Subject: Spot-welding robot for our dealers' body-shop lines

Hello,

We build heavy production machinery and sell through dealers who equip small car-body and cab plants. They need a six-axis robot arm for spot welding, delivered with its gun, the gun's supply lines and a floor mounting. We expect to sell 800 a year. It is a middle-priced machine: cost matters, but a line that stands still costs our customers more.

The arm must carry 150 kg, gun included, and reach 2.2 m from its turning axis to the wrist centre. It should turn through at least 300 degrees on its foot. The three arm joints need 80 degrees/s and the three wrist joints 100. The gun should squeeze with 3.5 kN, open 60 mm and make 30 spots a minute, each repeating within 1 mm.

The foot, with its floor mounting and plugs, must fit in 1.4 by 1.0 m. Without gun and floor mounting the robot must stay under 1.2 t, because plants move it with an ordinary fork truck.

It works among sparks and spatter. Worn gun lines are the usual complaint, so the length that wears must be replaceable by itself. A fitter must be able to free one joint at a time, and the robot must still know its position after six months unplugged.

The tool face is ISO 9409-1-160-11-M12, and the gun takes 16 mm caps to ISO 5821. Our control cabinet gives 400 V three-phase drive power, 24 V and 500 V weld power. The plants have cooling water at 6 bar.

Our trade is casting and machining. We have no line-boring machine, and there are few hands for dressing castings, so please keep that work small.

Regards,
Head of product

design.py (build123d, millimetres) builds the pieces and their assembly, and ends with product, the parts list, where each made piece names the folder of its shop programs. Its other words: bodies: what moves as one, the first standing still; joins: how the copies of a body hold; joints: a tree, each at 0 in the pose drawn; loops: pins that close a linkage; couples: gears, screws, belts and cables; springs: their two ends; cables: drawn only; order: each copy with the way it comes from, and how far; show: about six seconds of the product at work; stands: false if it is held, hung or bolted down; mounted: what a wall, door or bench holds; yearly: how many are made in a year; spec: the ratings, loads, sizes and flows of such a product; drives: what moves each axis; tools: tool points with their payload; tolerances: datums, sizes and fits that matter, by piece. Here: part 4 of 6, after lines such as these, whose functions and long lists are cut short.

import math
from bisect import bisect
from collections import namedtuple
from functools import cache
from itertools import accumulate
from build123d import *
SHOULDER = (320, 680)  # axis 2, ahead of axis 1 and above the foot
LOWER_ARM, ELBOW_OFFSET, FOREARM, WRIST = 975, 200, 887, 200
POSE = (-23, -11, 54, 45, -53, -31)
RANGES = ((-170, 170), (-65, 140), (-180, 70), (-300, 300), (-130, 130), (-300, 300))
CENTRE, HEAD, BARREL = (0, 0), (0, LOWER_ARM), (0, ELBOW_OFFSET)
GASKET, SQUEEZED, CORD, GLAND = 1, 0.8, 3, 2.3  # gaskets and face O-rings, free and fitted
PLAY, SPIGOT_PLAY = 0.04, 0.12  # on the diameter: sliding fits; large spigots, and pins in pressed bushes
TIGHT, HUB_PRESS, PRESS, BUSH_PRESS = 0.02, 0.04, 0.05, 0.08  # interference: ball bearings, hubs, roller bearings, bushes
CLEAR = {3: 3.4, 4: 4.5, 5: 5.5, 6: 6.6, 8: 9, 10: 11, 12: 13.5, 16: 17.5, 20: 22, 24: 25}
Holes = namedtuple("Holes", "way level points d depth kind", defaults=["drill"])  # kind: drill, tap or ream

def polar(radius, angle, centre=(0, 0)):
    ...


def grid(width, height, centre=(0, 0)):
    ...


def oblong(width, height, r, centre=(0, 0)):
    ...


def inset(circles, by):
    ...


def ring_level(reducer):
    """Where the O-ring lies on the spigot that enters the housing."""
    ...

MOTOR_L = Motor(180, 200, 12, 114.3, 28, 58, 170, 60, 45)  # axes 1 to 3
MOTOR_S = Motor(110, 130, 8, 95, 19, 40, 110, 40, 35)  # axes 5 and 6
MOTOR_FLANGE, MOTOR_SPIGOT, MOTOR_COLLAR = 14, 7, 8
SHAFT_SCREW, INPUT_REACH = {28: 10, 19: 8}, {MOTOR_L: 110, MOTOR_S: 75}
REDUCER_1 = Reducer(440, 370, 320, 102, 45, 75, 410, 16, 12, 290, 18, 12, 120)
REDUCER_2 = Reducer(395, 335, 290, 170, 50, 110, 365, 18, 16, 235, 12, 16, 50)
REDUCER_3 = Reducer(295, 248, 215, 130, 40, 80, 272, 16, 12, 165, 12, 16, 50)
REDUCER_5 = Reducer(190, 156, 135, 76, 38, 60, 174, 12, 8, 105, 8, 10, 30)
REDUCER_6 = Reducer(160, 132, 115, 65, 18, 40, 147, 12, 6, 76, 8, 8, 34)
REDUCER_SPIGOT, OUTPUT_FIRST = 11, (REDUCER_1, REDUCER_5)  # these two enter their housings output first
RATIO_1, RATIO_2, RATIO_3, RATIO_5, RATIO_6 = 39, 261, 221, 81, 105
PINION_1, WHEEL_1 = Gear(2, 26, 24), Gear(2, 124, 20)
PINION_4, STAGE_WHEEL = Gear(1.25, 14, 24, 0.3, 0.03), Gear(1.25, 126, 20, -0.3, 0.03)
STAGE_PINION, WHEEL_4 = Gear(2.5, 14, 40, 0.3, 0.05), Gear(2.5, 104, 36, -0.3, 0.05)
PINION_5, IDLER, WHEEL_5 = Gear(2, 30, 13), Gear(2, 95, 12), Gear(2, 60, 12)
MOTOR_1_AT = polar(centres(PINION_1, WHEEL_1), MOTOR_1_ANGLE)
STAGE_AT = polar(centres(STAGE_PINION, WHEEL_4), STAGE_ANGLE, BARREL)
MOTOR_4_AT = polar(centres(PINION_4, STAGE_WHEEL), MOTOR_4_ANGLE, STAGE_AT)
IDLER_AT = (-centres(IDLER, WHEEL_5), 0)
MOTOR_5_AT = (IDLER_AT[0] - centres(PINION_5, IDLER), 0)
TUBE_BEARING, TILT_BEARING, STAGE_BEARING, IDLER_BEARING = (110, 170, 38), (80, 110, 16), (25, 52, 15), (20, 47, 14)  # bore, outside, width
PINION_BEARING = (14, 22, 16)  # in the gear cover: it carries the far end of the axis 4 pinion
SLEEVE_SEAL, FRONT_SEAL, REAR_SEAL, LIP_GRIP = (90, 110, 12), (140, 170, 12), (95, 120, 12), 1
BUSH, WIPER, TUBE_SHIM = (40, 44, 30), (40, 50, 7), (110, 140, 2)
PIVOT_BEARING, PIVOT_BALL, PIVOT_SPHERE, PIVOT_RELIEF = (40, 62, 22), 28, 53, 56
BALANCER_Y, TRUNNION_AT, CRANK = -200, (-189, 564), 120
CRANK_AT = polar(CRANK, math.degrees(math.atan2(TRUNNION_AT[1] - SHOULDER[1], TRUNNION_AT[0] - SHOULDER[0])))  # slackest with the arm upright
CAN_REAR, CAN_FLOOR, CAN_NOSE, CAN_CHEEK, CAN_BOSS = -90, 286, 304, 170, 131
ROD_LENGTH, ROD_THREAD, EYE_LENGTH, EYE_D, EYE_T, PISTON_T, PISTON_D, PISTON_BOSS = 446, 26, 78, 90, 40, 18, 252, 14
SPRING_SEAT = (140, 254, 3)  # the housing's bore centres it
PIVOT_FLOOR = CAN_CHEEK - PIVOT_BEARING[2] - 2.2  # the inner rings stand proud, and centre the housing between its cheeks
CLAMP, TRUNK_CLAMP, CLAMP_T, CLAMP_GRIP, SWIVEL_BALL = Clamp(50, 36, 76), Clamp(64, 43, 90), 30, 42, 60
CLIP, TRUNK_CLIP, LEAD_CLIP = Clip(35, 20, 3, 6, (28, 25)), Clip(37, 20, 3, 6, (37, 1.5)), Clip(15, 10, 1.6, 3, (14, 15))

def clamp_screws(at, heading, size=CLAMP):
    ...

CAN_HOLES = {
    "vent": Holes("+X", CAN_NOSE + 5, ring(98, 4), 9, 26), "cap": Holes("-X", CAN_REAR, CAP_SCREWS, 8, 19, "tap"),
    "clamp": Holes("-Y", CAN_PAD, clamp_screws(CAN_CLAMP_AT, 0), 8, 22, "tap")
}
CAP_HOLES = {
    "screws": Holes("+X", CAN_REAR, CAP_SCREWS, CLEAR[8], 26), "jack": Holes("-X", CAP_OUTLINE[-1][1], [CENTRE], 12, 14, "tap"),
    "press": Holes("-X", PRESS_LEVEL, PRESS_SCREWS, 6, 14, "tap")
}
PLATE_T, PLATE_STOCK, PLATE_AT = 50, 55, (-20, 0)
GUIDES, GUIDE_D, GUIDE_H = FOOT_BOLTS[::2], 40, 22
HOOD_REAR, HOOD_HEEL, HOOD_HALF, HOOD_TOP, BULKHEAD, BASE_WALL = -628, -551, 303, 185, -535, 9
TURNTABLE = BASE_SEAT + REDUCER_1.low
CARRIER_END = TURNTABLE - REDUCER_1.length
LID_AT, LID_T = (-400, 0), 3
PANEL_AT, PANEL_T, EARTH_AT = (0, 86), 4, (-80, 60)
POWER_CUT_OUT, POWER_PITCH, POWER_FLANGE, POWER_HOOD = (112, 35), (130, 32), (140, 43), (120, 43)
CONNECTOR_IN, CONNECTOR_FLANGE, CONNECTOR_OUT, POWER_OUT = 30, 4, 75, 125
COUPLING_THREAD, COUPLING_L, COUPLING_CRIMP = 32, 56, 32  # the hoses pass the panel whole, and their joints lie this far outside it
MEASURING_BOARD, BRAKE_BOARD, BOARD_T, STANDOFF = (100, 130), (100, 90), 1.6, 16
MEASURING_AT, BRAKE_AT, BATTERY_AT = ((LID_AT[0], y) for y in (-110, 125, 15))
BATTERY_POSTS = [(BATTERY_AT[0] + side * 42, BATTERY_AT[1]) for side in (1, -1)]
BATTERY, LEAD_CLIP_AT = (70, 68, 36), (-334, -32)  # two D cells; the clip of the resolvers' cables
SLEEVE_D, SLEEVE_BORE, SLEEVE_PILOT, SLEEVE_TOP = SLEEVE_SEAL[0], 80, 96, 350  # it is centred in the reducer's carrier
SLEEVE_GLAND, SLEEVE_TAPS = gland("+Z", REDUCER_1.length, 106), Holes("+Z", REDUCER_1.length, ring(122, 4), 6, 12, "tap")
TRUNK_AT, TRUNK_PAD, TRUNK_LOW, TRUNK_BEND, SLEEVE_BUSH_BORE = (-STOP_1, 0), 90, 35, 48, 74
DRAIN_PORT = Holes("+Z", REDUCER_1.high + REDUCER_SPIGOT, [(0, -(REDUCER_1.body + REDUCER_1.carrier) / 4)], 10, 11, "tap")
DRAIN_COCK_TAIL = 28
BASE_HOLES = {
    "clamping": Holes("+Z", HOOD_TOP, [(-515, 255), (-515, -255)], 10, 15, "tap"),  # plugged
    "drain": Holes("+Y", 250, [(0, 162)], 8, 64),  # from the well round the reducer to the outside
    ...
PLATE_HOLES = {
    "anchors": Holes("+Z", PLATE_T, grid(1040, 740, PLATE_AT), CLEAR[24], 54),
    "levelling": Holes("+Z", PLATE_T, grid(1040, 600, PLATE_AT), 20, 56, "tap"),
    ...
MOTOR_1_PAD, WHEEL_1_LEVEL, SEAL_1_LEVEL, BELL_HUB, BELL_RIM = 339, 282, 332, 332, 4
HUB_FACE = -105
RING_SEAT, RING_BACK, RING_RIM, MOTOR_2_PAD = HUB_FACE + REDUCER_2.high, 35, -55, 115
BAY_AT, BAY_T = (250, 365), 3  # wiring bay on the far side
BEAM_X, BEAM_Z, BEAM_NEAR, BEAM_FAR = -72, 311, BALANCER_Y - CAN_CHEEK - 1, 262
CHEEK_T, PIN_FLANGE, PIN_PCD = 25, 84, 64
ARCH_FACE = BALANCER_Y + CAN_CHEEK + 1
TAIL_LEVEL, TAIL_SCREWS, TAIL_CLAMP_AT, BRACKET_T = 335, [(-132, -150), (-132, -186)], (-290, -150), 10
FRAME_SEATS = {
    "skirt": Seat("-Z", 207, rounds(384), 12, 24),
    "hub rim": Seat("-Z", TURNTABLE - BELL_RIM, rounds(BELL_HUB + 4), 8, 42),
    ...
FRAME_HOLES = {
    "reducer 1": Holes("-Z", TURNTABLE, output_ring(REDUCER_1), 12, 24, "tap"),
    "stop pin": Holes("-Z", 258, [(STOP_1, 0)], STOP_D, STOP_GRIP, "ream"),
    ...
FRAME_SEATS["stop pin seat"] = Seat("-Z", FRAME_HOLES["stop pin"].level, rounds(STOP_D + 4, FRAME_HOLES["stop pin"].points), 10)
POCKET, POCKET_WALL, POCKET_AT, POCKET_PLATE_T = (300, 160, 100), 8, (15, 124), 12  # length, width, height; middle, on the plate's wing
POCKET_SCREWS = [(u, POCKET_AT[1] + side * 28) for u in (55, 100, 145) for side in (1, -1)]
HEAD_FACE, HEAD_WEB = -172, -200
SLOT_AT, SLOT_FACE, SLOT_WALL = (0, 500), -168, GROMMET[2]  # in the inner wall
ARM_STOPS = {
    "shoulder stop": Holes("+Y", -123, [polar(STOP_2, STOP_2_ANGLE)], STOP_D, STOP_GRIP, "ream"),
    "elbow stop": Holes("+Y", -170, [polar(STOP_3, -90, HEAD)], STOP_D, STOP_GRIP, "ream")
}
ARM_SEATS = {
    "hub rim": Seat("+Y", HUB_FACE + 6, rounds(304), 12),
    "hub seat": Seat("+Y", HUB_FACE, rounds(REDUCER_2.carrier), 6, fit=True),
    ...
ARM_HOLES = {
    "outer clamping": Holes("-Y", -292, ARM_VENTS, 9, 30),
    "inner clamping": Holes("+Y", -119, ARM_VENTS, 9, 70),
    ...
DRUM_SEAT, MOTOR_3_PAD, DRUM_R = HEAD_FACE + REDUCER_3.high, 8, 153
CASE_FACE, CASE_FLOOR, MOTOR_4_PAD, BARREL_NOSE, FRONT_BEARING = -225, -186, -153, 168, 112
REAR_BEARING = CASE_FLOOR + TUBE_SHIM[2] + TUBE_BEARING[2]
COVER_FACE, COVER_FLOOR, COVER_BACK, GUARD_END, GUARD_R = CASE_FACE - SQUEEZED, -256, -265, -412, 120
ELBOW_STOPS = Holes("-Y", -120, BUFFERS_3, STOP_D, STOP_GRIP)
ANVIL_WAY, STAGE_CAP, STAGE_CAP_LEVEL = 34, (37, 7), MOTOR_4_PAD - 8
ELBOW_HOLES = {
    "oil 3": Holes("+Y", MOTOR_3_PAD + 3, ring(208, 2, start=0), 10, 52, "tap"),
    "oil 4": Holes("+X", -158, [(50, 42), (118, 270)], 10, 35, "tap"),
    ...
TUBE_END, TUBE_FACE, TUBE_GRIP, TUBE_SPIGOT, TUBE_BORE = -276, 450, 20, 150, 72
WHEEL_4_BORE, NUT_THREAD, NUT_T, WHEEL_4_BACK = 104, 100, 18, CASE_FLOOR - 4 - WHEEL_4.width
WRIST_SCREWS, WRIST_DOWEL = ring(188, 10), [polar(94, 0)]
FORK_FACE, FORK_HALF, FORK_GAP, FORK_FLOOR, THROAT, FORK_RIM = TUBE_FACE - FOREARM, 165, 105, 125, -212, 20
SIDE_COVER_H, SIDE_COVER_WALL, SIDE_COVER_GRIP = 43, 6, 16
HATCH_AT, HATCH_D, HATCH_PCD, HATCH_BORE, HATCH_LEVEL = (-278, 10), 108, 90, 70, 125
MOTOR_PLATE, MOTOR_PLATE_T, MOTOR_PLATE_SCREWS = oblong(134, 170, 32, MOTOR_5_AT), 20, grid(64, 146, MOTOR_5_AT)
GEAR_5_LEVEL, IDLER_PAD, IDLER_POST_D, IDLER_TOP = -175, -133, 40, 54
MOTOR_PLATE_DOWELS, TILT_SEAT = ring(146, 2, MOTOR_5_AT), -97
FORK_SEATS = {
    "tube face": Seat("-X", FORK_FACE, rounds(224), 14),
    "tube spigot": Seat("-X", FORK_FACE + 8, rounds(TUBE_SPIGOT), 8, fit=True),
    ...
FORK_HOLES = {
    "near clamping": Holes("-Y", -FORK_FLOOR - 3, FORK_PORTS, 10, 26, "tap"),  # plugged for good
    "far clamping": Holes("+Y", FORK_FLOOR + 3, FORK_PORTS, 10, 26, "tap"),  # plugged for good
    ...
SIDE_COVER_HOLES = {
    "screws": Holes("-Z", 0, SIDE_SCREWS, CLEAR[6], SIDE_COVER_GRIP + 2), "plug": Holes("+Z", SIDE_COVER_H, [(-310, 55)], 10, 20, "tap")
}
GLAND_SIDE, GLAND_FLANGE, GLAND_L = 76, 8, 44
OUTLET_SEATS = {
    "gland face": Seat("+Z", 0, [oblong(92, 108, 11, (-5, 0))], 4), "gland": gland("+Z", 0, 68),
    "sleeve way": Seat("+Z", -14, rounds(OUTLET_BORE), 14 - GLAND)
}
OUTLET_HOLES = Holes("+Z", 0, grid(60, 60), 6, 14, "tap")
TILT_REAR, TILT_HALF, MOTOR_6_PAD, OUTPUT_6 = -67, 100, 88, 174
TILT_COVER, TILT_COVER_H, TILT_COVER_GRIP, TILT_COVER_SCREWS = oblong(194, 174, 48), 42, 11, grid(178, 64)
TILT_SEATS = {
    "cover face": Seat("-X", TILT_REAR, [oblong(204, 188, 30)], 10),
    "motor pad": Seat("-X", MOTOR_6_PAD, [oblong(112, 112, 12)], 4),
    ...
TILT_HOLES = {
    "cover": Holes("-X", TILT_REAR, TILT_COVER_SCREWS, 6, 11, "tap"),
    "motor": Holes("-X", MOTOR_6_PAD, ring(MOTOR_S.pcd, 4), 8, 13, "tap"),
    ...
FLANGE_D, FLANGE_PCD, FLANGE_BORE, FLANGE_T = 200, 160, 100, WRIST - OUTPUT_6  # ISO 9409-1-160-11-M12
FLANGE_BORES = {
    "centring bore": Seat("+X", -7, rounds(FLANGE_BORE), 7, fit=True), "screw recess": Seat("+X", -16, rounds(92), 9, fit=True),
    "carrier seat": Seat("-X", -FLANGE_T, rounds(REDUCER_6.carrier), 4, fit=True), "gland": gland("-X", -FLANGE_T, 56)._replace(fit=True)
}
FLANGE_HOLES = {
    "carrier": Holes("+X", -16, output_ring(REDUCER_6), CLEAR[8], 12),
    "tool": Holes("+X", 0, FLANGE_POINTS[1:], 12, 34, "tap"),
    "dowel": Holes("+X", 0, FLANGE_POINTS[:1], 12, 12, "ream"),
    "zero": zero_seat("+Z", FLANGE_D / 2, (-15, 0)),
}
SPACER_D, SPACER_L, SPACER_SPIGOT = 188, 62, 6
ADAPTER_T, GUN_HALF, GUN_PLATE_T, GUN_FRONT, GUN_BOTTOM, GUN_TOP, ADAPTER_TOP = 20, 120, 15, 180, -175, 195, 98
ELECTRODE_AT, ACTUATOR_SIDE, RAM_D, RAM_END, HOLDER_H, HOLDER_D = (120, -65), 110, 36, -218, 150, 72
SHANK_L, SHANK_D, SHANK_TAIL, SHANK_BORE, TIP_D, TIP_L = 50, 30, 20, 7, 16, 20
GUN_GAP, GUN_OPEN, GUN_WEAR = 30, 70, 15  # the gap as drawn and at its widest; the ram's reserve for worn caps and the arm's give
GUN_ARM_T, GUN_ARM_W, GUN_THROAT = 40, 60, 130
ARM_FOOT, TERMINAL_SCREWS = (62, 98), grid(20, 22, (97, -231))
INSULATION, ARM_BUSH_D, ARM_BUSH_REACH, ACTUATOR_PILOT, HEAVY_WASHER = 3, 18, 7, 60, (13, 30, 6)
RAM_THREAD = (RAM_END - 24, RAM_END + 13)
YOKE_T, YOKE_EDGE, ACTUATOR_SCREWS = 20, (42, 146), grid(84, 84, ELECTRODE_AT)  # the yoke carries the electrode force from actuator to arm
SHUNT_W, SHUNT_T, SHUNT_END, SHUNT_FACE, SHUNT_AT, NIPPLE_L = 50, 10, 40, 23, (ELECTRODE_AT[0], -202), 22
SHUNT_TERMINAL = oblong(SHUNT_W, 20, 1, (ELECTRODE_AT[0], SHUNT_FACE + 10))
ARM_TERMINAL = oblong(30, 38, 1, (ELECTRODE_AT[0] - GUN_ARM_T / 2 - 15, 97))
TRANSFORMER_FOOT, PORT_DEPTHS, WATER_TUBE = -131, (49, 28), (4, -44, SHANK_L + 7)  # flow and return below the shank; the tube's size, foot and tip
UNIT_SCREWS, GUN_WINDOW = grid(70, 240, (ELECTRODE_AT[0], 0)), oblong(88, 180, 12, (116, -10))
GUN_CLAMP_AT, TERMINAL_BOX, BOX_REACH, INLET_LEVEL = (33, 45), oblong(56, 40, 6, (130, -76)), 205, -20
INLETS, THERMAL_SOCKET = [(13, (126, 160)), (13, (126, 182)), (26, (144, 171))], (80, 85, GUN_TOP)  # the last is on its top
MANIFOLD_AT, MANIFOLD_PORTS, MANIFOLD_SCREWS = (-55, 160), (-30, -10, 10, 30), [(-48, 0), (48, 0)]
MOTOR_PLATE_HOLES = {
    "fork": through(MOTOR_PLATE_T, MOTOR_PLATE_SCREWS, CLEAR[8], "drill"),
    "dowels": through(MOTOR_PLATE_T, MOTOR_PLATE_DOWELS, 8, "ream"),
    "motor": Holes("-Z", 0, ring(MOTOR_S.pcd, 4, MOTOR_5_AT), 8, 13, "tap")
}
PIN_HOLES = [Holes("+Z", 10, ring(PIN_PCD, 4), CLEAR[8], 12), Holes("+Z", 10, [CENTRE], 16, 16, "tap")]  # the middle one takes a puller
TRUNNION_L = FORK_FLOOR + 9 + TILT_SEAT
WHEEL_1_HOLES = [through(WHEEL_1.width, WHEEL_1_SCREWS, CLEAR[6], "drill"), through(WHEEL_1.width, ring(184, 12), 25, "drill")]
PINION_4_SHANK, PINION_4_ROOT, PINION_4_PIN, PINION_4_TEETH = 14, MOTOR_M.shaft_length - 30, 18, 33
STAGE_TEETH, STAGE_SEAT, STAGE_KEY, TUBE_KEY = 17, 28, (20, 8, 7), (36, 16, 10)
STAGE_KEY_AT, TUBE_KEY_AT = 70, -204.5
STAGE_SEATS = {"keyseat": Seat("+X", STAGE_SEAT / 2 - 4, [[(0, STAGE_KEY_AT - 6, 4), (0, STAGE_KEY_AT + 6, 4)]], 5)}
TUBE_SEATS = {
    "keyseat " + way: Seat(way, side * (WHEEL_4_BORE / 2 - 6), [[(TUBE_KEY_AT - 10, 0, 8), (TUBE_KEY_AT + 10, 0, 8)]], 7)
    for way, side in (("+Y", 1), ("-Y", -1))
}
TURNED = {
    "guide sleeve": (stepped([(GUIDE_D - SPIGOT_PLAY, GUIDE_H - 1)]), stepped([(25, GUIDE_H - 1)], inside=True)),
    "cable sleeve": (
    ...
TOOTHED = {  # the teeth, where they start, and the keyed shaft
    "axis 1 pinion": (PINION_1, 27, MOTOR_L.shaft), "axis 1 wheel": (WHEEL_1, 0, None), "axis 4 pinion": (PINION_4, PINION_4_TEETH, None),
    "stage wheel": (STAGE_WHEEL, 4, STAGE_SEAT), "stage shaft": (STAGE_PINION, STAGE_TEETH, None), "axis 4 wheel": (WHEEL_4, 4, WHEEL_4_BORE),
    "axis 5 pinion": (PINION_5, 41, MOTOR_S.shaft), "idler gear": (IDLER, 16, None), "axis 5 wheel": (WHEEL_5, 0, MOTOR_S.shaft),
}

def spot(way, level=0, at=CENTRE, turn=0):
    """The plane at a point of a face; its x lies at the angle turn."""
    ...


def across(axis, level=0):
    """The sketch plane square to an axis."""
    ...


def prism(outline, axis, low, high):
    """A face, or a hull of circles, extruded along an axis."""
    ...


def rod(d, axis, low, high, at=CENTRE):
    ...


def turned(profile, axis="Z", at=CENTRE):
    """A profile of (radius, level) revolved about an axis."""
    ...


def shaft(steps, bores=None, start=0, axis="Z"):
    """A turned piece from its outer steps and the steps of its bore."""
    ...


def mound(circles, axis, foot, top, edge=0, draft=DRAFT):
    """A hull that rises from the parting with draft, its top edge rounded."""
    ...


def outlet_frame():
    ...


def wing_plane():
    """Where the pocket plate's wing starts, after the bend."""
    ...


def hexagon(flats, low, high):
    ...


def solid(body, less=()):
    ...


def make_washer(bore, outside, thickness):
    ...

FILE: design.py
def make_connector(shell):
    """A keyed panel socket with its plug locked on."""
    d = shell.hole
    body = [
        prism(oblong(shell.flange, shell.flange, 5), "Z", 0, CONNECTOR_FLANGE),
        shaft([(d - 1, 14), (d + 6, 36), (d - 2, 60), (d - 12, CONNECTOR_OUT)], start=-CONNECTOR_IN)
    ]
    return solid(body, [rod(CLEAR[4], "Z", 0, CONNECTOR_FLANGE, at) for at in grid(shell.pitch, shell.pitch)])


def make_power_connector():
    """Insert, bulkhead housing, the two levers that lock its hood on, and the hood with its cable gland."""
    length, width = POWER_HOOD
    body = [
        prism(inset(oblong(*POWER_CUT_OUT, 3), 1), "Z", -CONNECTOR_IN, 0), prism(oblong(*POWER_FLANGE, 4), "Z", 0, CONNECTOR_FLANGE),
        mound(oblong(length, width - 1, 8), "Z", CONNECTOR_FLANGE, POWER_OUT - 25, 5),
        *[prism(oblong(16, width + 10, 3, (side * (length / 2 - 18), 0)), "Z", 12, 44) for side in (1, -1)],
        shaft([(30, POWER_OUT - 22), (40, POWER_OUT - 6), (34, POWER_OUT)], start=POWER_OUT - 27)
    ]
    return solid(body, [rod(CLEAR[4], "Z", 0, CONNECTOR_FLANGE, at) for at in grid(*POWER_PITCH)])


def make_water_coupling():
    body = [hexagon(36, 0, 8), shaft([(COUPLING_THREAD, 1), (28, COUPLING_CRIMP + 4), (20, COUPLING_L)], start=-14)]
    return solid(body, [rod(21, "Z", -14, COUPLING_CRIMP), rod(10, "Z", 0, COUPLING_L)])


def make_coupling_nut():
    return solid([hexagon(36, 0, 6)], [rod(COUPLING_THREAD, "Z", 0, 6)])


def make_thin_nut(d, flats):
    return solid([hexagon(flats, 0, d / 2)], [rod(d, "Z", 0, d / 2)])


def make_push_button():
    return solid([rod(13, "Z", -19, -PANEL_T), rod(8, "Z", -PANEL_T, 6), rod(5, "Z", 6, 11)])


def make_standoff():
    return make_washer(3, 4.2, STANDOFF)


def make_battery():
    return solid(
        [prism(oblong(96, 20, 4), "Z", 0, BOARD_T), prism(oblong(*BATTERY[:2], 8), "Z", 0, BATTERY[2])],
        [rod(CLEAR[3], "Z", 0, 3, (x - BATTERY_AT[0], 0)) for x, _ in BATTERY_POSTS]
    )


def make_gun_actuator():
    side, foot = ACTUATOR_SIDE, GUN_BOTTOM + YOKE_T
    body = [
        prism(oblong(side, side, 8, ELECTRODE_AT), "Z", foot, GUN_TOP - 5), rod(30, "Z", GUN_TOP - 5, GUN_TOP + 35, ELECTRODE_AT),
        Pos(*ELECTRODE_AT) * shaft([(ACTUATOR_PILOT - PLAY, foot + 1)], start=foot - 5)
    ]
    room = [rod(RAM_D + 0.06, "Z", foot - 5, 0, ELECTRODE_AT), rod(60.1, "Z", -40 - GUN_GAP - GUN_WEAR, GUN_OPEN - GUN_GAP, ELECTRODE_AT)]
    return solid(
        body,
        room + [rod(8, "Y", -GUN_HALF, 18 - GUN_HALF, at) for at in UNIT_SCREWS]
        + [rod(8, "Z", foot, foot + 17, at) for at in ACTUATOR_SCREWS]
    )


def make_gun_ram():
    return solid([rod(20, "Z", *RAM_THREAD, ELECTRODE_AT), rod(RAM_D, "Z", RAM_THREAD[1], -40, ELECTRODE_AT), rod(60, "Z", -40, 0, ELECTRODE_AT)])


def make_transformer():
    return solid(
        [
            prism(oblong(140, 124, 8, (105, GUN_HALF - 62)), "Z", TRANSFORMER_FOOT, GUN_TOP - 15), prism(TERMINAL_BOX, "Y", GUN_HALF, BOX_REACH),
            *[rod(d, "Z", TERMINAL_BOX[0][1], INLET_LEVEL, at) for d, at in INLETS], rod(12, "Z", 0, THERMAL_SOCKET[2], THERMAL_SOCKET)
        ],
        [rod(8, "Y", GUN_HALF - 18, GUN_HALF, at) for at in UNIT_SCREWS]
    )


def make_arm_terminal():
    face = ELECTRODE_AT[0] - GUN_ARM_T / 2
    return solid([prism(ARM_TERMINAL, "Z", -252, TRANSFORMER_FOOT)], [rod(8, "X", face - 20, face, at) for at in TERMINAL_SCREWS])


def make_shunt_terminal():
    return solid([prism(SHUNT_TERMINAL, "Z", SHUNT_AT[1] - SHUNT_END / 2, TRANSFORMER_FOOT)], [rod(12, "Y", SHUNT_FACE, SHUNT_FACE + 20, SHUNT_AT)])


def make_shunt_end():
    return solid([prism(oblong(SHUNT_W, SHUNT_END, 2), "Z", 0, SHUNT_T)], [rod(CLEAR[12], "Z", 0, SHUNT_T)])


def make_water_tube():
    d, foot, tip = WATER_TUBE
    return solid([rod(d + TIGHT, "Z", foot, tip)], [rod(d - 1, "Z", foot, tip)])


def make_water_manifold():
    body = [
        prism(oblong(112, 30, 4), "Z", 0, 20), *[rod(12, "Z", 20, 30, (u, 0)) for u in MANIFOLD_PORTS],
        *[rod(12, "Y", 15, 25, (u, 10)) for u in (-20, 20)]
    ]
    return solid(body, [rod(CLEAR[6], "Z", 0, 20, at) for at in MANIFOLD_SCREWS])


def make_hose_nipple():
    return solid([hexagon(14, 0, 6), shaft([(10, 1), (9, NIPPLE_L)], start=-9)], [rod(6, "Z", -9, NIPPLE_L)])


def make_drain_cock():
    body = [hexagon(19, 0, 14), shaft([(9, -12), (12, 1), (16, 26)], start=-DRAIN_COCK_TAIL)]
    return solid(body, [rod(6, "Z", -DRAIN_COCK_TAIL, 14)])


def make_electrode_cap():
    return turned([(6, 0), (TIP_D / 2, 0), (TIP_D / 2, TIP_L, 5), (0, TIP_L), (0, 10), (5.5, 10)])


ON_FLOOR = Rot(0, 0, 90)
ON_BASE = ON_FLOOR * Pos(0, 0, PLATE_T)
ON_FRAME = ON_BASE * Rot(0, 0, POSE[0])
ON_ARM = ON_FRAME * Pos(SHOULDER[0], 0, SHOULDER[1]) * Rot(0, POSE[1], 0)
ON_ELBOW = ON_ARM * Pos(0, 0, LOWER_ARM) * Rot(0, POSE[2], 0)
ON_TUBE = ON_ELBOW * Pos(0, 0, ELBOW_OFFSET) * Rot(POSE[3], 0, 0)
ON_FORK = ON_TUBE * Pos(FOREARM, 0, 0)
ON_TILT = ON_FORK * Rot(0, POSE[4], 0)
ON_TOOL = ON_TILT * Pos(WRIST, 0, 0) * Rot(POSE[5], 0, 0)
ON_GUN = ON_TOOL * Pos(SPACER_L, 0, 0)
CRANK_NOW = polar(CRANK, math.degrees(math.atan2(CRANK_AT[1], CRANK_AT[0])) - POSE[1], SHOULDER)
BALANCER_SPAN = math.dist(CRANK_NOW, TRUNNION_AT)
ON_CAN = ON_FRAME * Pos(TRUNNION_AT[0], BALANCER_Y, TRUNNION_AT[1]) * Rot(
    0, -math.degrees(math.atan2(CRANK_NOW[1] - TRUNNION_AT[1], CRANK_NOW[0] - TRUNNION_AT[0])), 0
)
PISTON_FACE = BALANCER_SPAN - EYE_LENGTH - ROD_LENGTH
SPRING_FOOT = CAN_FLOOR - SPRING_SEAT[2]
SPRING_FITTED = SPRING_FOOT - PISTON_FACE

# ================================================================ where each copy sits, what it moves with, and when it goes in
# Cap screws are class 12.9. They and the balancer rod's threads go in with locking fluid, and dowels are m6 in H7.
# Plugs and nipples are set in thread sealant
PLACES, BODIES, JOINS, JOINTS, COUPLES = {}, {"base": []}, [], [], []
Drive = namedtuple("Drive", "stator rotor steps")
Gearbox = namedtuple("Gearbox", "case carrier steps")


def fit(piece, body, frame, *planes):
    """Sets copies of a piece on a body, and gives their names."""
    places, names = PLACES.setdefault(piece, []), []
    for plane in planes or [Plane.XY]:
        places.append(frame * plane.location)
        names.append(f"{piece}-{len(places)}")
    BODIES.setdefault(body, []).extend(names)
    return names


def place_of(copy):
    piece, _, number = copy.rpartition("-")
    return PLACES[piece][int(number) - 1]


def point(frame, *local):
    return list((frame * Pos(*local)).position)


def heading(frame, way):
    return list(Vector(point(frame, *spot(way).z_dir)) - frame.position)


def put(copies, travel=60, way="+Z"):
    """A step of the order: the copies come in along their own axis."""
    return {"put": copies, "from": heading(place_of(copies[0]), way), "travel": travel}


def group(name, steps, frame, way, travel):
    return [{"group": name, "steps": steps}, {"put": ["@" + name], "from": heading(frame, way), "travel": travel}]


def joined(copies, other, how="press"):
    JOINS.extend([copy, other[0], how] for copy in copies)
    return copies


def on(holes, above=0):
    return [spot(holes.way, holes.level, at).offset(above) for at in holes.points]


def screws(d, length, body, frame, holes, grip=0):
    return put(fit(f"Screw M{d}x{length}", body, frame, *on(holes, grip)), length + 4)


def hinge(name, base, body, frame, way="+Z", **more):
    JOINTS.append({"name": name, "type": "hinge", "on": base, "moves": body, "at": list(frame.position), "axis": heading(frame, way), **more})


def geared(follower, driver, ratio, wheels, unit=False):
    COUPLES.append({"follows": follower, "drive": driver, "ratio": ratio, "between": wheels, **({"unit": True} if unit else {})})


def meshed(gear, at, turn, other, other_at):
    """The turn at which the other gear's teeth lie in this gear's gaps."""
    line = math.degrees(math.atan2(other_at[1] - at[1], other_at[0] - at[0]))
    pitch = 360 / other.teeth
    return (line + 180 + pitch / 2 - (turn - line) * gear.teeth / other.teeth) % pitch


def motor(number, size, body, frame, way, level, at, plugs, key=0):
    plane, name = spot(way, level, at, plugs), f"motor {number}"
    fixed = [fit(f"Motor {size} {part}", body, frame, plane)[0] for part in ("stator", "brake", "resolver")]
    rotor = fit(f"Motor {size} rotor", f"rotor {number}", frame, spot(way, level, at, key))
    seal = fit(f"Motor {size} O-ring", body, frame, plane.offset(-MOTOR_SPIGOT / 2))
    hinge(name, body, f"rotor {number}", frame * plane.location)
    return Drive(fixed[:1], rotor, [{"put": fixed + rotor}, put(seal, 70, "-Z")])


def reducer(number, size, case_on, carrier_on):
    case, carrier = fit(f"Reducer {number} case", *case_on), fit(f"Reducer {number} carrier", *carrier_on)
    seal = fit(f"Reducer {number} O-ring", *case_on[:2], case_on[2].offset(ring_level(size)))
    return Gearbox(case, carrier, [{"put": case + carrier}, put(seal, 80, "-Z" if size in OUTPUT_FIRST else "+Z")])


def input_gear(number, drive, size, gearbox, ratio):
    """The reducer's input gear on its motor's shaft."""
    frame, body = place_of(drive.rotor[0]), f"rotor {number}"
    gear = fit(f"Reducer {number} input gear", body, frame)
    geared(f"motor {number}", f"axis {number}", ratio, gear + gearbox.carrier, unit=True)
    return [
        *drive.steps, put(gear, 70, "-Z"),
        centre_screw(SHAFT_SCREW[size.shaft], 70 if size is MOTOR_L else 50, body, frame, "-Z", -INPUT_REACH[size])
    ]


def centre_screw(d, length, body, frame, way, level):
    return put(fit(f"Screw M{d}x{length}", body, frame, spot(way, level)), length + 4)


def retained(d, length, body, frame, level):
    """A thick washer and a centre screw on the end of a shaft."""
    return [put(fit(f"End washer M{d}", body, frame, spot("+Z", level)), 20), centre_screw(d, length, body, frame, "+Z", level + d / 2)]


def bearing(piece, frame, plane, housing, housing_body, journal, journal_body):
    outer, inner = fit(piece + " outer ring", housing_body, frame, plane), fit(piece + " inner ring", journal_body, frame, plane)
    return (joined(outer, housing) if housing else outer) + (joined(inner, journal) if journal else inner)


def pivot(plane, housing, housing_body, pin_body):
    """One of the balancer's spherical bearings, on the floor of its seat."""
    outer = fit("Pivot bearing outer ring", housing_body, ON_CAN, plane)
    return put(joined(outer, housing) + fit("Pivot bearing inner ring", pin_body, ON_CAN, plane.offset((PIVOT_BEARING[2] - PIVOT_BALL) / 2)), 40)


def clamp(piece, body, frame, way, level, at, turn, length=50, size=CLAMP):
    return [
        put(fit(piece, body, frame, spot(way, level, at, turn)), 20),
        screws(8, length, body, frame, Holes(way, level, clamp_screws(at, turn, size), 8, 0), CLAMP_GRIP)
    ]


def stop_pins(casting, body, frame, holes, piece="Stop pin"):
    return put(joined(fit(piece, body, frame, *on(holes)), casting))


def buffers(casting, body, frame, holes, pin_piece="Stop pin", piece="Buffer"):
    pins, sleeves = stop_pins(casting, body, frame, holes, pin_piece), fit(piece, body, frame, *on(holes))
    return [pins, put([joined([sleeve], [pin])[0] for sleeve, pin in zip(sleeves, pins["put"])])]


def face_ring(piece, body, frame, seat):
    return put(fit(piece + " face ring", body, frame, spot(seat.way, seat.level, seat.outlines[0][0]).offset(CORD / 2)), 15)


def clip(body, frame, holes, turn, piece="Harness clip"):
    return [put(fit(piece, body, frame, spot(holes.way, holes.level, holes.points[0], turn)), 30), screws(6, 12, body, frame, holes, CLIP.tab)]


def plugs(body, frame, holes, sunk=0):
    return put(fit("Oil plug", body, frame, *on(holes, -sunk)), 20 + sunk)


# The ranges are the robot's own, and the gun's lines are long enough for them. As with any tool, the cell's limits keep the gun
# itself off the arm: its cheek meets the fork from 125 degrees of axis 5
LINKS = ["base", "frame", "lower arm", "elbow", "tube", "tilt", "tool"]
for k, (frame, way) in enumerate(((ON_FRAME, "+Z"), (ON_ARM, "+Y"), (ON_ELBOW, "+Y"), (ON_TUBE, "+X"), (ON_TILT, "+Y"), (ON_TOOL, "+X"))):
    hinge(f"axis {k + 1}", LINKS[k], LINKS[k + 1], frame, way, range=[end - POSE[k] for end in RANGES[k]])

# ---------------------------------------------------------------- axis 1
base_plate, base, turning_frame = fit("Base plate", "base", ON_FLOOR), fit("Base", "base", ON_BASE), fit("Frame", "frame", ON_FRAME)
gearbox_1 = reducer(1, REDUCER_1, ("base", ON_BASE, spot("-Z", TURNTABLE)), ("frame", ON_FRAME, spot("-Z", TURNTABLE)))
ON_CARRIER = place_of(gearbox_1.carrier[0])
cable_sleeve = fit("Cable sleeve", "frame", ON_FRAME, spot("+Z", CARRIER_END))
centre_gear = fit("Reducer 1 centre gear", "centre gear", ON_CARRIER)
gearbox_1.steps[0]["put"] += centre_gear
wheel_1 = fit("Axis 1 wheel", "centre gear", ON_FRAME, spot("+Z", WHEEL_1_LEVEL))
pinion_1_turn = meshed(WHEEL_1, CENTRE, 0, PINION_1, MOTOR_1_AT)
drive_1 = motor(1, "L", "frame", ON_FRAME, "+Z", MOTOR_1_PAD, MOTOR_1_AT, 270, pinion_1_turn)
pinion_1 = fit("Axis 1 pinion", "rotor 1", ON_FRAME, spot("-Z", MOTOR_1_PAD - MOTOR_COLLAR, MOTOR_1_AT, pinion_1_turn))
hinge("centre gear", "frame", "centre gear", place_of(wheel_1[0]))
geared("centre gear", "axis 1", RATIO_1, centre_gear + gearbox_1.carrier, unit=True)
geared("motor 1", "centre gear", -WHEEL_1.teeth / PINION_1.teeth, pinion_1 + wheel_1)
axis_1 = [
    {"put": base_plate},
    put(fit("Levelling screw", "base", ON_FLOOR, *on(PLATE_HOLES["levelling"]))),
    screws(16, 45, "base", ON_FLOOR, PLATE_HOLES["eyes"]),
    put(fit("Guide sleeve", "base", ON_BASE, *[spot("+Z", -GUIDE_H / 2, at) for at in GUIDES])),
    *group("pedestal", [
        {"put": turning_frame},
        put(joined(fit("Sleeve seal", "frame", ON_FRAME, spot("-Z", SEAL_1_LEVEL)), turning_frame), 150),
        stop_pins(turning_frame, "frame", ON_FRAME, FRAME_HOLES["stop pin"]),
        face_ring("Axis 1", "frame", ON_FRAME, FRAME_SEATS["hub gland"]),
        *group("foot", [
            {"put": base},
            plugs("base", ON_BASE, BASE_HOLES["clamping"]),
            *buffers(base, "base", ON_BASE, BASE_HOLES["buffer"]),
            *group(
                "reducer 1", [*gearbox_1.steps, put(wheel_1), screws(6, 30, "centre gear", place_of(wheel_1[0]), WHEEL_1_HOLES[0])],
                ON_BASE, "-Z", 320
            ),
            screws(12, 50, "base", ON_BASE, BASE_HOLES["reducer"], REDUCER_1.high - REDUCER_1.low),
            screws(6, 12, "base", ON_BASE, BASE_HOLES["earth"]),
            put(fit("Drain nipple", "base", place_of(gearbox_1.case[0]), *on(DRAIN_PORT)), 25),
            put(fit("Drain cock", "base", ON_BASE, *on(BASE_HOLES["drain cock"])), 35),
            put(fit("Foot washer", "base", ON_BASE, *on(BASE_HOLES["foot"])), 150),
            # the bolts hang loose here; on the plate, axis 1 is swung clear of each to tighten it
            put(fit("Foot bolt", "base", ON_BASE, *on(BASE_HOLES["foot"], 4)), 250),
        ], ON_BASE, "-Z", 150),
        screws(12, 110, "frame", ON_FRAME, FRAME_HOLES["reducer 1"], REDUCER_1.length - 13),
        face_ring("Sleeve", "frame", ON_CARRIER, SLEEVE_GLAND),
        put(cable_sleeve, 360, "-Z"),
        screws(6, 16, "frame", ON_CARRIER, SLEEVE_TAPS, 6),
        *[
            put(joined(fit("Sleeve bush", "frame", ON_FRAME, mouth), cable_sleeve), 27)
            for mouth in (spot("-Z", CARRIER_END - 6), spot("+Z", SLEEVE_TOP))
        ],
        *clamp("Trunk clamp", "base", ON_BASE, "-Z", TRUNK_PAD, TRUNK_AT, 0, 55, TRUNK_CLAMP),
    ], ON_BASE, "+Z", 60),
    plugs("frame", ON_FRAME, FRAME_HOLES["oil 1"], 3),
    *group(
        "motor 1", [*drive_1.steps, put(pinion_1), *retained(10, 25, "rotor 1", place_of(pinion_1[0]), TURNED["axis 1 pinion"][0][-1][1])],
        ON_FRAME, "+Z", 100
    ),
    screws(12, 30, "frame", ON_FRAME, FRAME_HOLES["motor 1"], MOTOR_FLANGE),
    *group(
        "tail clamp",
        [
            {"put": fit("Tail bracket", "frame", ON_FRAME, spot("+Z", TAIL_LEVEL))},
            *clamp("Conduit clamp", "frame", ON_FRAME, "-Z", TAIL_LEVEL, TAIL_CLAMP_AT, 90)
        ],
        ON_FRAME, "+Z", 100
    ),
    screws(8, 20, "frame", ON_FRAME, FRAME_HOLES["tail bracket"], BRACKET_T),
    put(fit("Bay cover", "frame", ON_FRAME, across("Y", FRAME_HOLES["bay"].level + BAY_T)), 30, "-Z"),
    screws(6, 12, "frame", ON_FRAME, FRAME_HOLES["bay"], BAY_T),
]

# ---------------------------------------------------------------- axis 2
lower_arm = fit("Lower arm", "lower arm", ON_ARM)
gearbox_2 = reducer(2, REDUCER_2, ("frame", ON_FRAME, spot("+Y", HUB_FACE, SHOULDER)), ("lower arm", ON_ARM, spot("+Y", HUB_FACE)))
drive_2 = motor(2, "L", "frame", ON_FRAME, "+Y", MOTOR_2_PAD, SHOULDER, 180)

axis_2 = [
    *buffers(turning_frame, "frame", ON_FRAME, FRAME_HOLES["buffers"]),
    *group("lower arm", [
        {"put": lower_arm},
        stop_pins(lower_arm, "lower arm", ON_ARM, ARM_STOPS["shoulder stop"]),
        stop_pins(lower_arm, "lower arm", ON_ARM, ARM_STOPS["elbow stop"], "Elbow stop pin"),
        put(fit("Grommet", "lower arm", ON_ARM, spot("+Y", SLOT_FACE, SLOT_AT, 90)), 30),
        screws(8, 20, "lower arm", ON_ARM, ARM_HOLES["spare"]),
        face_ring("Axis 2", "lower arm", ON_ARM, ARM_SEATS["hub gland"]),
        face_ring("Axis 3", "lower arm", ON_ARM, ARM_SEATS["head gland"]),
        *group("reducer 2", gearbox_2.steps, ON_ARM, "+Y", 60),
        screws(16, 180, "lower arm", ON_ARM, ARM_HOLES["reducer 2"], REDUCER_2.length - 17),
    ], ON_FRAME, "-Y", 160),
    screws(16, 55, "frame", ON_FRAME, FRAME_HOLES["reducer 2"]),
    plugs("frame", ON_FRAME, FRAME_HOLES["oil 2"]),
    *group("motor 2", input_gear(2, drive_2, MOTOR_L, gearbox_2, RATIO_2), ON_FRAME, "+Y", 130),
    screws(12, 30, "frame", ON_FRAME, FRAME_HOLES["motor 2"], MOTOR_FLANGE),
]

# ---------------------------------------------------------------- balancer
can = fit("Balancer housing", "balancer", ON_CAN)
eye = fit("Rod eye", "balancer rod", ON_CAN, spot("-Y", EYE_T / 2, (BALANCER_SPAN, 0)))
springs = [fit(piece, "balancer", ON_CAN, spot("-X", SPRING_FOOT))[0] for piece in ("Outer spring", "Inner spring")]
trunnion_pins = fit("Trunnion pin", "frame", ON_FRAME, spot("-Y", BEAM_NEAR - CHEEK_T, TRUNNION_AT), spot("+Y", ARCH_FACE + CHEEK_T, TRUNNION_AT))
crank_pin = fit("Crank pin", "lower arm", ON_ARM, spot("-Y", ARM_HOLES["crank pin"].level, CRANK_AT))
hinge("balancer swing", "frame", "balancer", ON_CAN, "+Y")
JOINTS.append(
    {
        "name": "balancer stroke", "type": "slide", "on": "balancer", "moves": "balancer rod", "at": point(ON_CAN, CAN_NOSE, 0, 0),
        "axis": heading(ON_CAN, "+X"), "range": [-4, 216]
    }
)
balancer = [
    *group("balancer", [
        {"put": can},
        *[
            put(joined(fit("Bush", "balancer", ON_CAN, spot(way, level).offset(-BUSH[2])), can), travel)
            for way, level, travel in (("+X", CAN_NOSE - WIPER[2], 45), ("-X", 200, 330))
        ],
        put(joined(fit("Rod wiper", "balancer", ON_CAN, spot("+X", CAN_NOSE - WIPER[2])), can), 20),
        *[pivot(spot(way, side * PIVOT_FLOOR), can, "balancer", "frame") for way, side in (("+Y", 1), ("-Y", -1))],
        put(fit("Spring seat", "balancer", ON_CAN, spot("-X", CAN_FLOOR)), 420),
        *[put([copy], 420) for copy in springs],
        # a press holds the piston against the springs until the eye is on
        *group("piston", [
            {"put": fit("Piston rod", "balancer rod", ON_CAN, spot("+X", PISTON_FACE))},
            put(fit("Piston", "balancer rod", ON_CAN, spot("+X", PISTON_FACE)), 20, "-Z"),
            centre_screw(20, 50, "balancer rod", ON_CAN, "-X", PISTON_FACE - PISTON_T),
        ], ON_CAN, "-X", 500),
        *group("eye", [{"put": eye}, pivot(spot("-Y", PIVOT_BEARING[2] / 2, (BALANCER_SPAN, 0)), eye, "balancer rod", "lower arm")], ON_CAN, "+X", 40),
        put(fit("Balancer cap", "balancer", ON_CAN), 100, "-X"),
        screws(8, 35, "balancer", ON_CAN, CAN_HOLES["cap"], 20),
        screws(6, 12, "balancer", ON_CAN, CAP_HOLES["press"]),
    ], ON_CAN, "-X", 120),
    put(joined(fit("Dowel 20", "frame", ON_FRAME, *on(FRAME_HOLES["dowels"], -26)), turning_frame), 30),
    put(fit("Trunnion cheek", "frame", ON_FRAME, across("Y", BEAM_NEAR))),
    *[
        step for pin, body, travel in zip(trunnion_pins + crank_pin, ("frame", "frame", "lower arm"), (70, 70, 130))
        for step in (put([pin], travel), screws(8, 20, body, place_of(pin), PIN_HOLES[0]))
    ],
]
for holes, plane, length in (
    (FRAME_HOLES["near beam"], spot("-Y", BEAM_NEAR - CHEEK_T, (BEAM_X, BEAM_Z)), 65),
    (FRAME_HOLES["far beam"], spot("+Y", BEAM_FAR, (BEAM_X, BEAM_Z), 180), 40)
):
    frame = ON_FRAME * plane.location
    wing = frame * wing_plane().location
    balancer += [
        *group("fork pocket " + holes.way, [
            {"put": fit("Pocket plate", "frame", frame)},
            put(fit("Fork pocket", "frame", wing * Pos(*POCKET_AT, POCKET_PLATE_T + POCKET[1] / 2) * Rot(-90, 0, 0)), 20, "-Y"),
            screws(8, 20, "frame", wing, Holes("-Z", 0, POCKET_SCREWS, 8, 0)),
        ], frame, "+Z", 40),
        screws(16, length, "frame", ON_FRAME, holes, length - 28),
    ]

# ---------------------------------------------------------------- axes 3 and 4
elbow_housing, gear_cover, arm_tube = fit("Elbow housing", "elbow", ON_ELBOW), fit("Gear cover", "elbow", ON_ELBOW), fit("Arm tube", "tube", ON_TUBE)
gearbox_3 = reducer(3, REDUCER_3, ("elbow", ON_ELBOW, spot("+Y", HEAD_FACE)), ("lower arm", ON_ARM, spot("+Y", HEAD_FACE, HEAD)))
drive_3 = motor(3, "L", "elbow", ON_ELBOW, "+Y", MOTOR_3_PAD, CENTRE, 0)
stage_turn = meshed(WHEEL_4, BARREL, POSE[3], STAGE_PINION, STAGE_AT)
pinion_4_turn = meshed(STAGE_WHEEL, STAGE_AT, stage_turn, PINION_4, MOTOR_4_AT)
drive_4 = motor(4, "M", "elbow", ON_ELBOW, "+X", MOTOR_4_PAD, MOTOR_4_AT, 90, pinion_4_turn)
ON_STAGE = ON_ELBOW * spot("-X", CASE_FLOOR + STAGE_BEARING[2], STAGE_AT, stage_turn).location
ON_PINION_4 = ON_ELBOW * spot("-X", MOTOR_4_PAD - PINION_4_ROOT, MOTOR_4_AT, pinion_4_turn).location
wheel_4, stage_shaft = fit("Axis 4 wheel", "tube", ON_TUBE, spot("-X", CASE_FLOOR)), fit("Stage shaft", "stage", ON_STAGE)
stage_wheel = joined(fit("Stage wheel", "stage", ON_STAGE, spot("+Z", STAGE_TEETH + STAGE_PINION.width)), stage_shaft)
pinion_4 = joined(fit("Axis 4 pinion", "rotor 4", ON_PINION_4), drive_4.rotor)
hinge("stage", "elbow", "stage", ON_STAGE, "-Z")
geared("stage", "axis 4", -WHEEL_4.teeth / STAGE_PINION.teeth, stage_shaft + wheel_4)
geared("motor 4", "stage", -STAGE_WHEEL.teeth / PINION_4.teeth, pinion_4 + stage_wheel)
upper_arm = [
    *group("elbow", [
        {"put": elbow_housing},
        put(bearing("Tube bearing", ON_ELBOW, spot("+X", FRONT_BEARING, BARREL), elbow_housing, "elbow", arm_tube, "tube"), 70),
        put(joined(fit("Front seal", "elbow", ON_ELBOW, spot("-X", BARREL_NOSE, BARREL)), elbow_housing), 20, "-Z"),
        put(arm_tube, 460, "+X"),
        put(bearing("Tube bearing", ON_ELBOW, spot("-X", REAR_BEARING, BARREL), elbow_housing, "elbow", None, "tube"), 140),
        put(fit("Tube shim", "tube", ON_TUBE, spot("-X", CASE_FLOOR + TUBE_SHIM[2])), 100),
        put(bearing("Stage bearing", ON_STAGE, Plane.XY, elbow_housing, "elbow", stage_shaft, "stage")),
        *[put(fit("Tube key", "tube", ON_TUBE, spot(seat.way, seat.level, (TUBE_KEY_AT, 0))), 20) for seat in TUBE_SEATS.values()],
        put(joined(wheel_4, arm_tube), 100),
        put(fit("Lock nut", "tube", ON_TUBE, spot("-X", WHEEL_4_BACK))),
        *group(
            "stage",
            [
                {"put": stage_shaft},
                put(fit("Stage key", "stage", ON_STAGE, spot("+X", STAGE_SEATS["keyseat"].level, (0, STAGE_KEY_AT), 90)), 20),
                put(stage_wheel)
            ],
            ON_ELBOW, "-X", 110
        ),
        put(joined(fit("Stage cap", "elbow", ON_ELBOW, spot("+X", STAGE_CAP_LEVEL, STAGE_AT)), elbow_housing), 20),
        *group(
            "motor 4",
            [
                *drive_4.steps, put(pinion_4),
                put(joined(fit("Cross pin", "rotor 4", ON_PINION_4, spot("+X", -12, (0, PINION_4_PIN))), pinion_4), 30)
            ],
            ON_ELBOW, "+X", 100
        ),
        screws(8, 25, "elbow", ON_ELBOW, ELBOW_HOLES["motor 4"], MOTOR_FLANGE),
        put(joined(fit("Dowel 8", "elbow", ON_ELBOW, *on(ELBOW_HOLES["dowels"], -12)), elbow_housing), 20),
        put(fit("Gear cover gasket", "elbow", ON_ELBOW, across("X", CASE_FACE - GASKET)), 70, "-Z"),
        *group("gear cover", [
            {"put": gear_cover},
            put(joined(fit("Rear seal", "elbow", ON_ELBOW, spot("+X", COVER_FLOOR - REAR_SEAL[2], BARREL)), gear_cover)),
            put(bearing("Stage bearing", ON_ELBOW, spot("+X", COVER_FLOOR - STAGE_BEARING[2], STAGE_AT), gear_cover, "elbow", None, "stage")),
            put(joined(fit("Pinion bearing", "elbow", ON_ELBOW, spot("+X", COVER_FLOOR - PINION_BEARING[2], MOTOR_4_AT)), gear_cover)),
            put(joined(fit("Edge trim", "elbow", ON_ELBOW * Pos(0, *BARREL)), gear_cover), 20, "-X"),
        ], ON_ELBOW, "-X", 70),
        screws(8, 45, "elbow", ON_ELBOW, ELBOW_HOLES["cover"], CASE_FACE - COVER_FLOOR),
        plugs("elbow", ON_ELBOW, ELBOW_HOLES["oil 4"], 4),
        *group("reducer 3", gearbox_3.steps, ON_ELBOW, "-Y", 130),
        screws(12, 60, "elbow", ON_ELBOW, ELBOW_HOLES["reducer"], REDUCER_3.high - REDUCER_3.low),
        *buffers(elbow_housing, "elbow", ON_ELBOW, ELBOW_STOPS, "Elbow stop pin", "Elbow buffer"),
    ], ON_ARM, "+Y", 80),
    screws(16, 55, "lower arm", ON_ARM, ARM_HOLES["reducer 3"]),
    plugs("elbow", ON_ELBOW, ELBOW_HOLES["oil 3"]),
    *group("motor 3", input_gear(3, drive_3, MOTOR_L, gearbox_3, -RATIO_3), ON_ELBOW, "+Y", 130),
    screws(12, 30, "elbow", ON_ELBOW, ELBOW_HOLES["motor 3"], MOTOR_FLANGE),
]

# ---------------------------------------------------------------- axes 5 and 6
wrist_fork, tilt_housing, tool_flange = fit("Wrist fork", "tube", ON_FORK), fit("Tilt housing", "tilt", ON_TILT), fit("Tool flange", "tool", ON_TOOL)
trunnion = fit("Wrist trunnion", "tilt", ON_TILT, spot("+Y", -TILT_SEAT))
gearbox_5 = reducer(5, REDUCER_5, ("tube", ON_FORK, spot("-Y", TILT_SEAT)), ("tilt", ON_TILT, spot("-Y", TILT_SEAT)))
gearbox_6 = reducer(6, REDUCER_6, ("tilt", ON_TILT, spot("-X", OUTPUT_6)), ("tool", ON_TOOL, spot("-X", -FLANGE_T)))
input_shaft = fit("Reducer 5 input shaft", "input 5", ON_FORK, spot("-Y", TILT_SEAT))
gearbox_5.steps[0]["put"] += input_shaft
idler_turn = meshed(WHEEL_5, CENTRE, 0, IDLER, IDLER_AT)
pinion_5_turn = meshed(IDLER, IDLER_AT, idler_turn, PINION_5, MOTOR_5_AT)
drive_5 = motor(5, "S", "tube", ON_FORK, "+Y", -FORK_FLOOR, MOTOR_5_AT, 180, pinion_5_turn)
drive_6 = motor(6, "S", "tilt", ON_TILT, "-X", MOTOR_6_PAD, CENTRE, 0)
ON_POST, ON_MOTOR_PLATE = ON_FORK * spot("-Y", IDLER_PAD, IDLER_AT).location, ON_FORK * across("Y", -FORK_FLOOR).location
wheel_5 = fit("Axis 5 wheel", "input 5", ON_FORK, spot("-Y", GEAR_5_LEVEL))
idler = fit("Idler gear", "idler", ON_FORK, spot("-Y", GEAR_5_LEVEL + TOOTHED["idler gear"][1], IDLER_AT, idler_turn))
pinion_5 = fit("Axis 5 pinion", "rotor 5", ON_FORK, spot("-Y", -FORK_FLOOR - MOTOR_COLLAR, MOTOR_5_AT, pinion_5_turn))
hinge("input 5", "tube", "input 5", place_of(wheel_5[0]), "-Z")
hinge("idler", "tube", "idler", place_of(idler[0]), "-Z")
geared("input 5", "axis 5", RATIO_5, input_shaft + gearbox_5.carrier, unit=True)
geared("idler", "input 5", -WHEEL_5.teeth / IDLER.teeth, idler + wheel_5)
geared("motor 5", "idler", -IDLER.teeth / PINION_5.teeth, pinion_5 + idler)
wrist_steps = [
    {"put": wrist_fork},
    plugs("tube", ON_FORK, FORK_HOLES["near clamping"]),
    plugs("tube", ON_FORK, FORK_HOLES["far clamping"]),
    plugs("tube", ON_FORK, FORK_HOLES["drain"], 1),
    *group("tilting housing", [
        {"put": tilt_housing},
        *group("reducer 6", gearbox_6.steps, ON_TILT, "+X", 40),
        screws(6, 35, "tilt", ON_TILT, TILT_HOLES["reducer"], REDUCER_6.high - REDUCER_6.low),
        *group("motor 6", input_gear(6, drive_6, MOTOR_S, gearbox_6, -RATIO_6), ON_TILT, "-X", 250),
        screws(8, 25, "tilt", ON_TILT, TILT_HOLES["motor"], MOTOR_FLANGE),
        put(fit("Tilt cover gasket", "tilt", ON_TILT, spot("-X", TILT_REAR))),
        put(fit("Tilt cover", "tilt", ON_TILT, spot("-X", TILT_REAR - SQUEEZED))),
        screws(6, 20, "tilt", ON_TILT, TILT_HOLES["cover"], SQUEEZED + TILT_COVER_GRIP),
        *[plugs("tilt", ON_TILT, TILT_HOLES[name], 3) for name in ("drain", "filler")],
        face_ring("Axis 5", "tilt", ON_TILT, TILT_SEATS["gland"]),
        *group("flange", [{"put": tool_flange}, face_ring("Axis 6", "tool", ON_TOOL, FLANGE_BORES["gland"])], ON_TOOL, "+X", 20),
        screws(8, 20, "tool", ON_TOOL, FLANGE_HOLES["carrier"]),
    ], ON_FORK, "+X", 280),
    *group("reducer 5", gearbox_5.steps, ON_FORK, "-Y", 90),
    screws(8, 40, "tube", ON_FORK, FORK_HOLES["reducer"], REDUCER_5.high - REDUCER_5.low),
    screws(10, 80, "tilt", ON_TILT, TILT_HOLES["carrier"], REDUCER_5.length - 11),
    *group("trunnion", [
        {"put": trunnion},
        put(bearing("Tilt bearing", ON_FORK, spot("+Y", FORK_SEATS["bearing seat"].level + 1), None, "tube", trunnion, "tilt"), 40, "-Z"),
    ], ON_FORK, "+Y", 80),
    screws(8, 50, "tilt", ON_TILT, TILT_HOLES["trunnion"], TRUNNION_L),
    put(joined(fit("Dowel 8", "tube", ON_FORK, *on(FORK_HOLES["plate dowels"], -12)), wrist_fork), 20),
    *group("motor 5", [
        *drive_5.steps,
        *group("motor plate", [
            {"put": fit("Motor plate", "tube", ON_MOTOR_PLATE)},
            put(fit("Motor plate ring", "tube", ON_MOTOR_PLATE, spot("+Z", GLAND - CORD / 2)), 15, "-Z"),
        ], ON_MOTOR_PLATE, "+Z", 60),
        screws(8, 25, "tube", ON_FORK, Holes("+Y", -FORK_FLOOR, MOTOR_PLATE_HOLES["motor"].points, 8, 0), MOTOR_FLANGE),
        put(pinion_5),
        *retained(8, 40, "rotor 5", place_of(pinion_5[0]), TURNED["axis 5 pinion"][0][-1][1]),
    ], ON_FORK, "-Y", 240),
    screws(8, 30, "tube", ON_FORK, FORK_HOLES["motor plate"], MOTOR_PLATE_T),
    put(fit("Idler post", "tube", ON_POST)),
    *group(
        "idler",
        [
            {"put": idler},
            *[
                put(bearing("Idler bearing", place_of(idler[0]), spot("+Z", k * IDLER_BEARING[2]), idler, "idler", None, "tube"))
                for k in range(2)
            ]
        ],
        ON_FORK, "-Y", 50
    ),
    *retained(8, 75, "tube", ON_POST, IDLER_TOP),
    put(wheel_5),
    *retained(8, 20, "input 5", place_of(wheel_5[0]), WHEEL_5.width),
    put(fit("Hatch gasket", "tube", ON_FORK, spot("+Z", HATCH_LEVEL, HATCH_AT))),
    put(fit("Wrist hatch", "tube", ON_FORK, spot("+Z", HATCH_LEVEL + SQUEEZED, HATCH_AT))),
    screws(6, 16, "tube", ON_FORK, FORK_HOLES["hatch"], SQUEEZED + LID_T),
    put(joined(fit("Dowel 8", "tube", ON_FORK, *on(FORK_HOLES["dowel"], -13)), wrist_fork), 20),
]
for piece, holes in (("Side cover", FORK_HOLES["gear cover"]), ("Hose cover", FORK_HOLES["cable cover"])):
    plane = spot(holes.way, holes.level)
    wrist_steps += [
        put(fit("Side cover gasket", "tube", ON_FORK, plane)),
        put(fit(piece, "tube", ON_FORK, plane.offset(SQUEEZED))),
        screws(6, 30, "tube", ON_FORK, holes, SQUEEZED + SIDE_COVER_GRIP),
    ]
ON_HOSE_COVER = PLACES["Hose cover"][0]
ON_OUTLET = ON_HOSE_COVER * outlet_frame()
wrist_steps += [
    plugs("tube", PLACES["Side cover"][0], SIDE_COVER_HOLES["plug"]),
    face_ring("Gland", "tube", ON_OUTLET, OUTLET_SEATS["gland"]),
    put(fit("Wrist gland", "tube", ON_OUTLET), 20),
    screws(6, 20, "tube", ON_OUTLET, OUTLET_HOLES, GLAND_FLANGE),
]
wrist = group("wrist", wrist_steps, ON_FORK, "+X", 40)
for at in WRIST_SCREWS:
    moves = [list(Vector(point(ON_FORK, *move)) - ON_FORK.position) for move in ((-44, 0, 0), (0, *at))]
    wrist.append({"put": fit("Screw M10x40", "tube", ON_FORK, spot("-X", FORK_FACE - TUBE_GRIP, at)), "path": moves})

# ---------------------------------------------------------------- electrics in the base, and the hose clamps
LID_LEVEL, PANEL_FACE = BASE_HOLES["lid"].level + SQUEEZED, BULKHEAD - SQUEEZED - PANEL_T
BOARD_LEVEL = LID_LEVEL + LID_T - STANDOFF
lid, panel = fit("Base lid", "base", ON_BASE, spot("+Z", LID_LEVEL)), fit("Connector panel", "base", ON_BASE, across("X", PANEL_FACE))
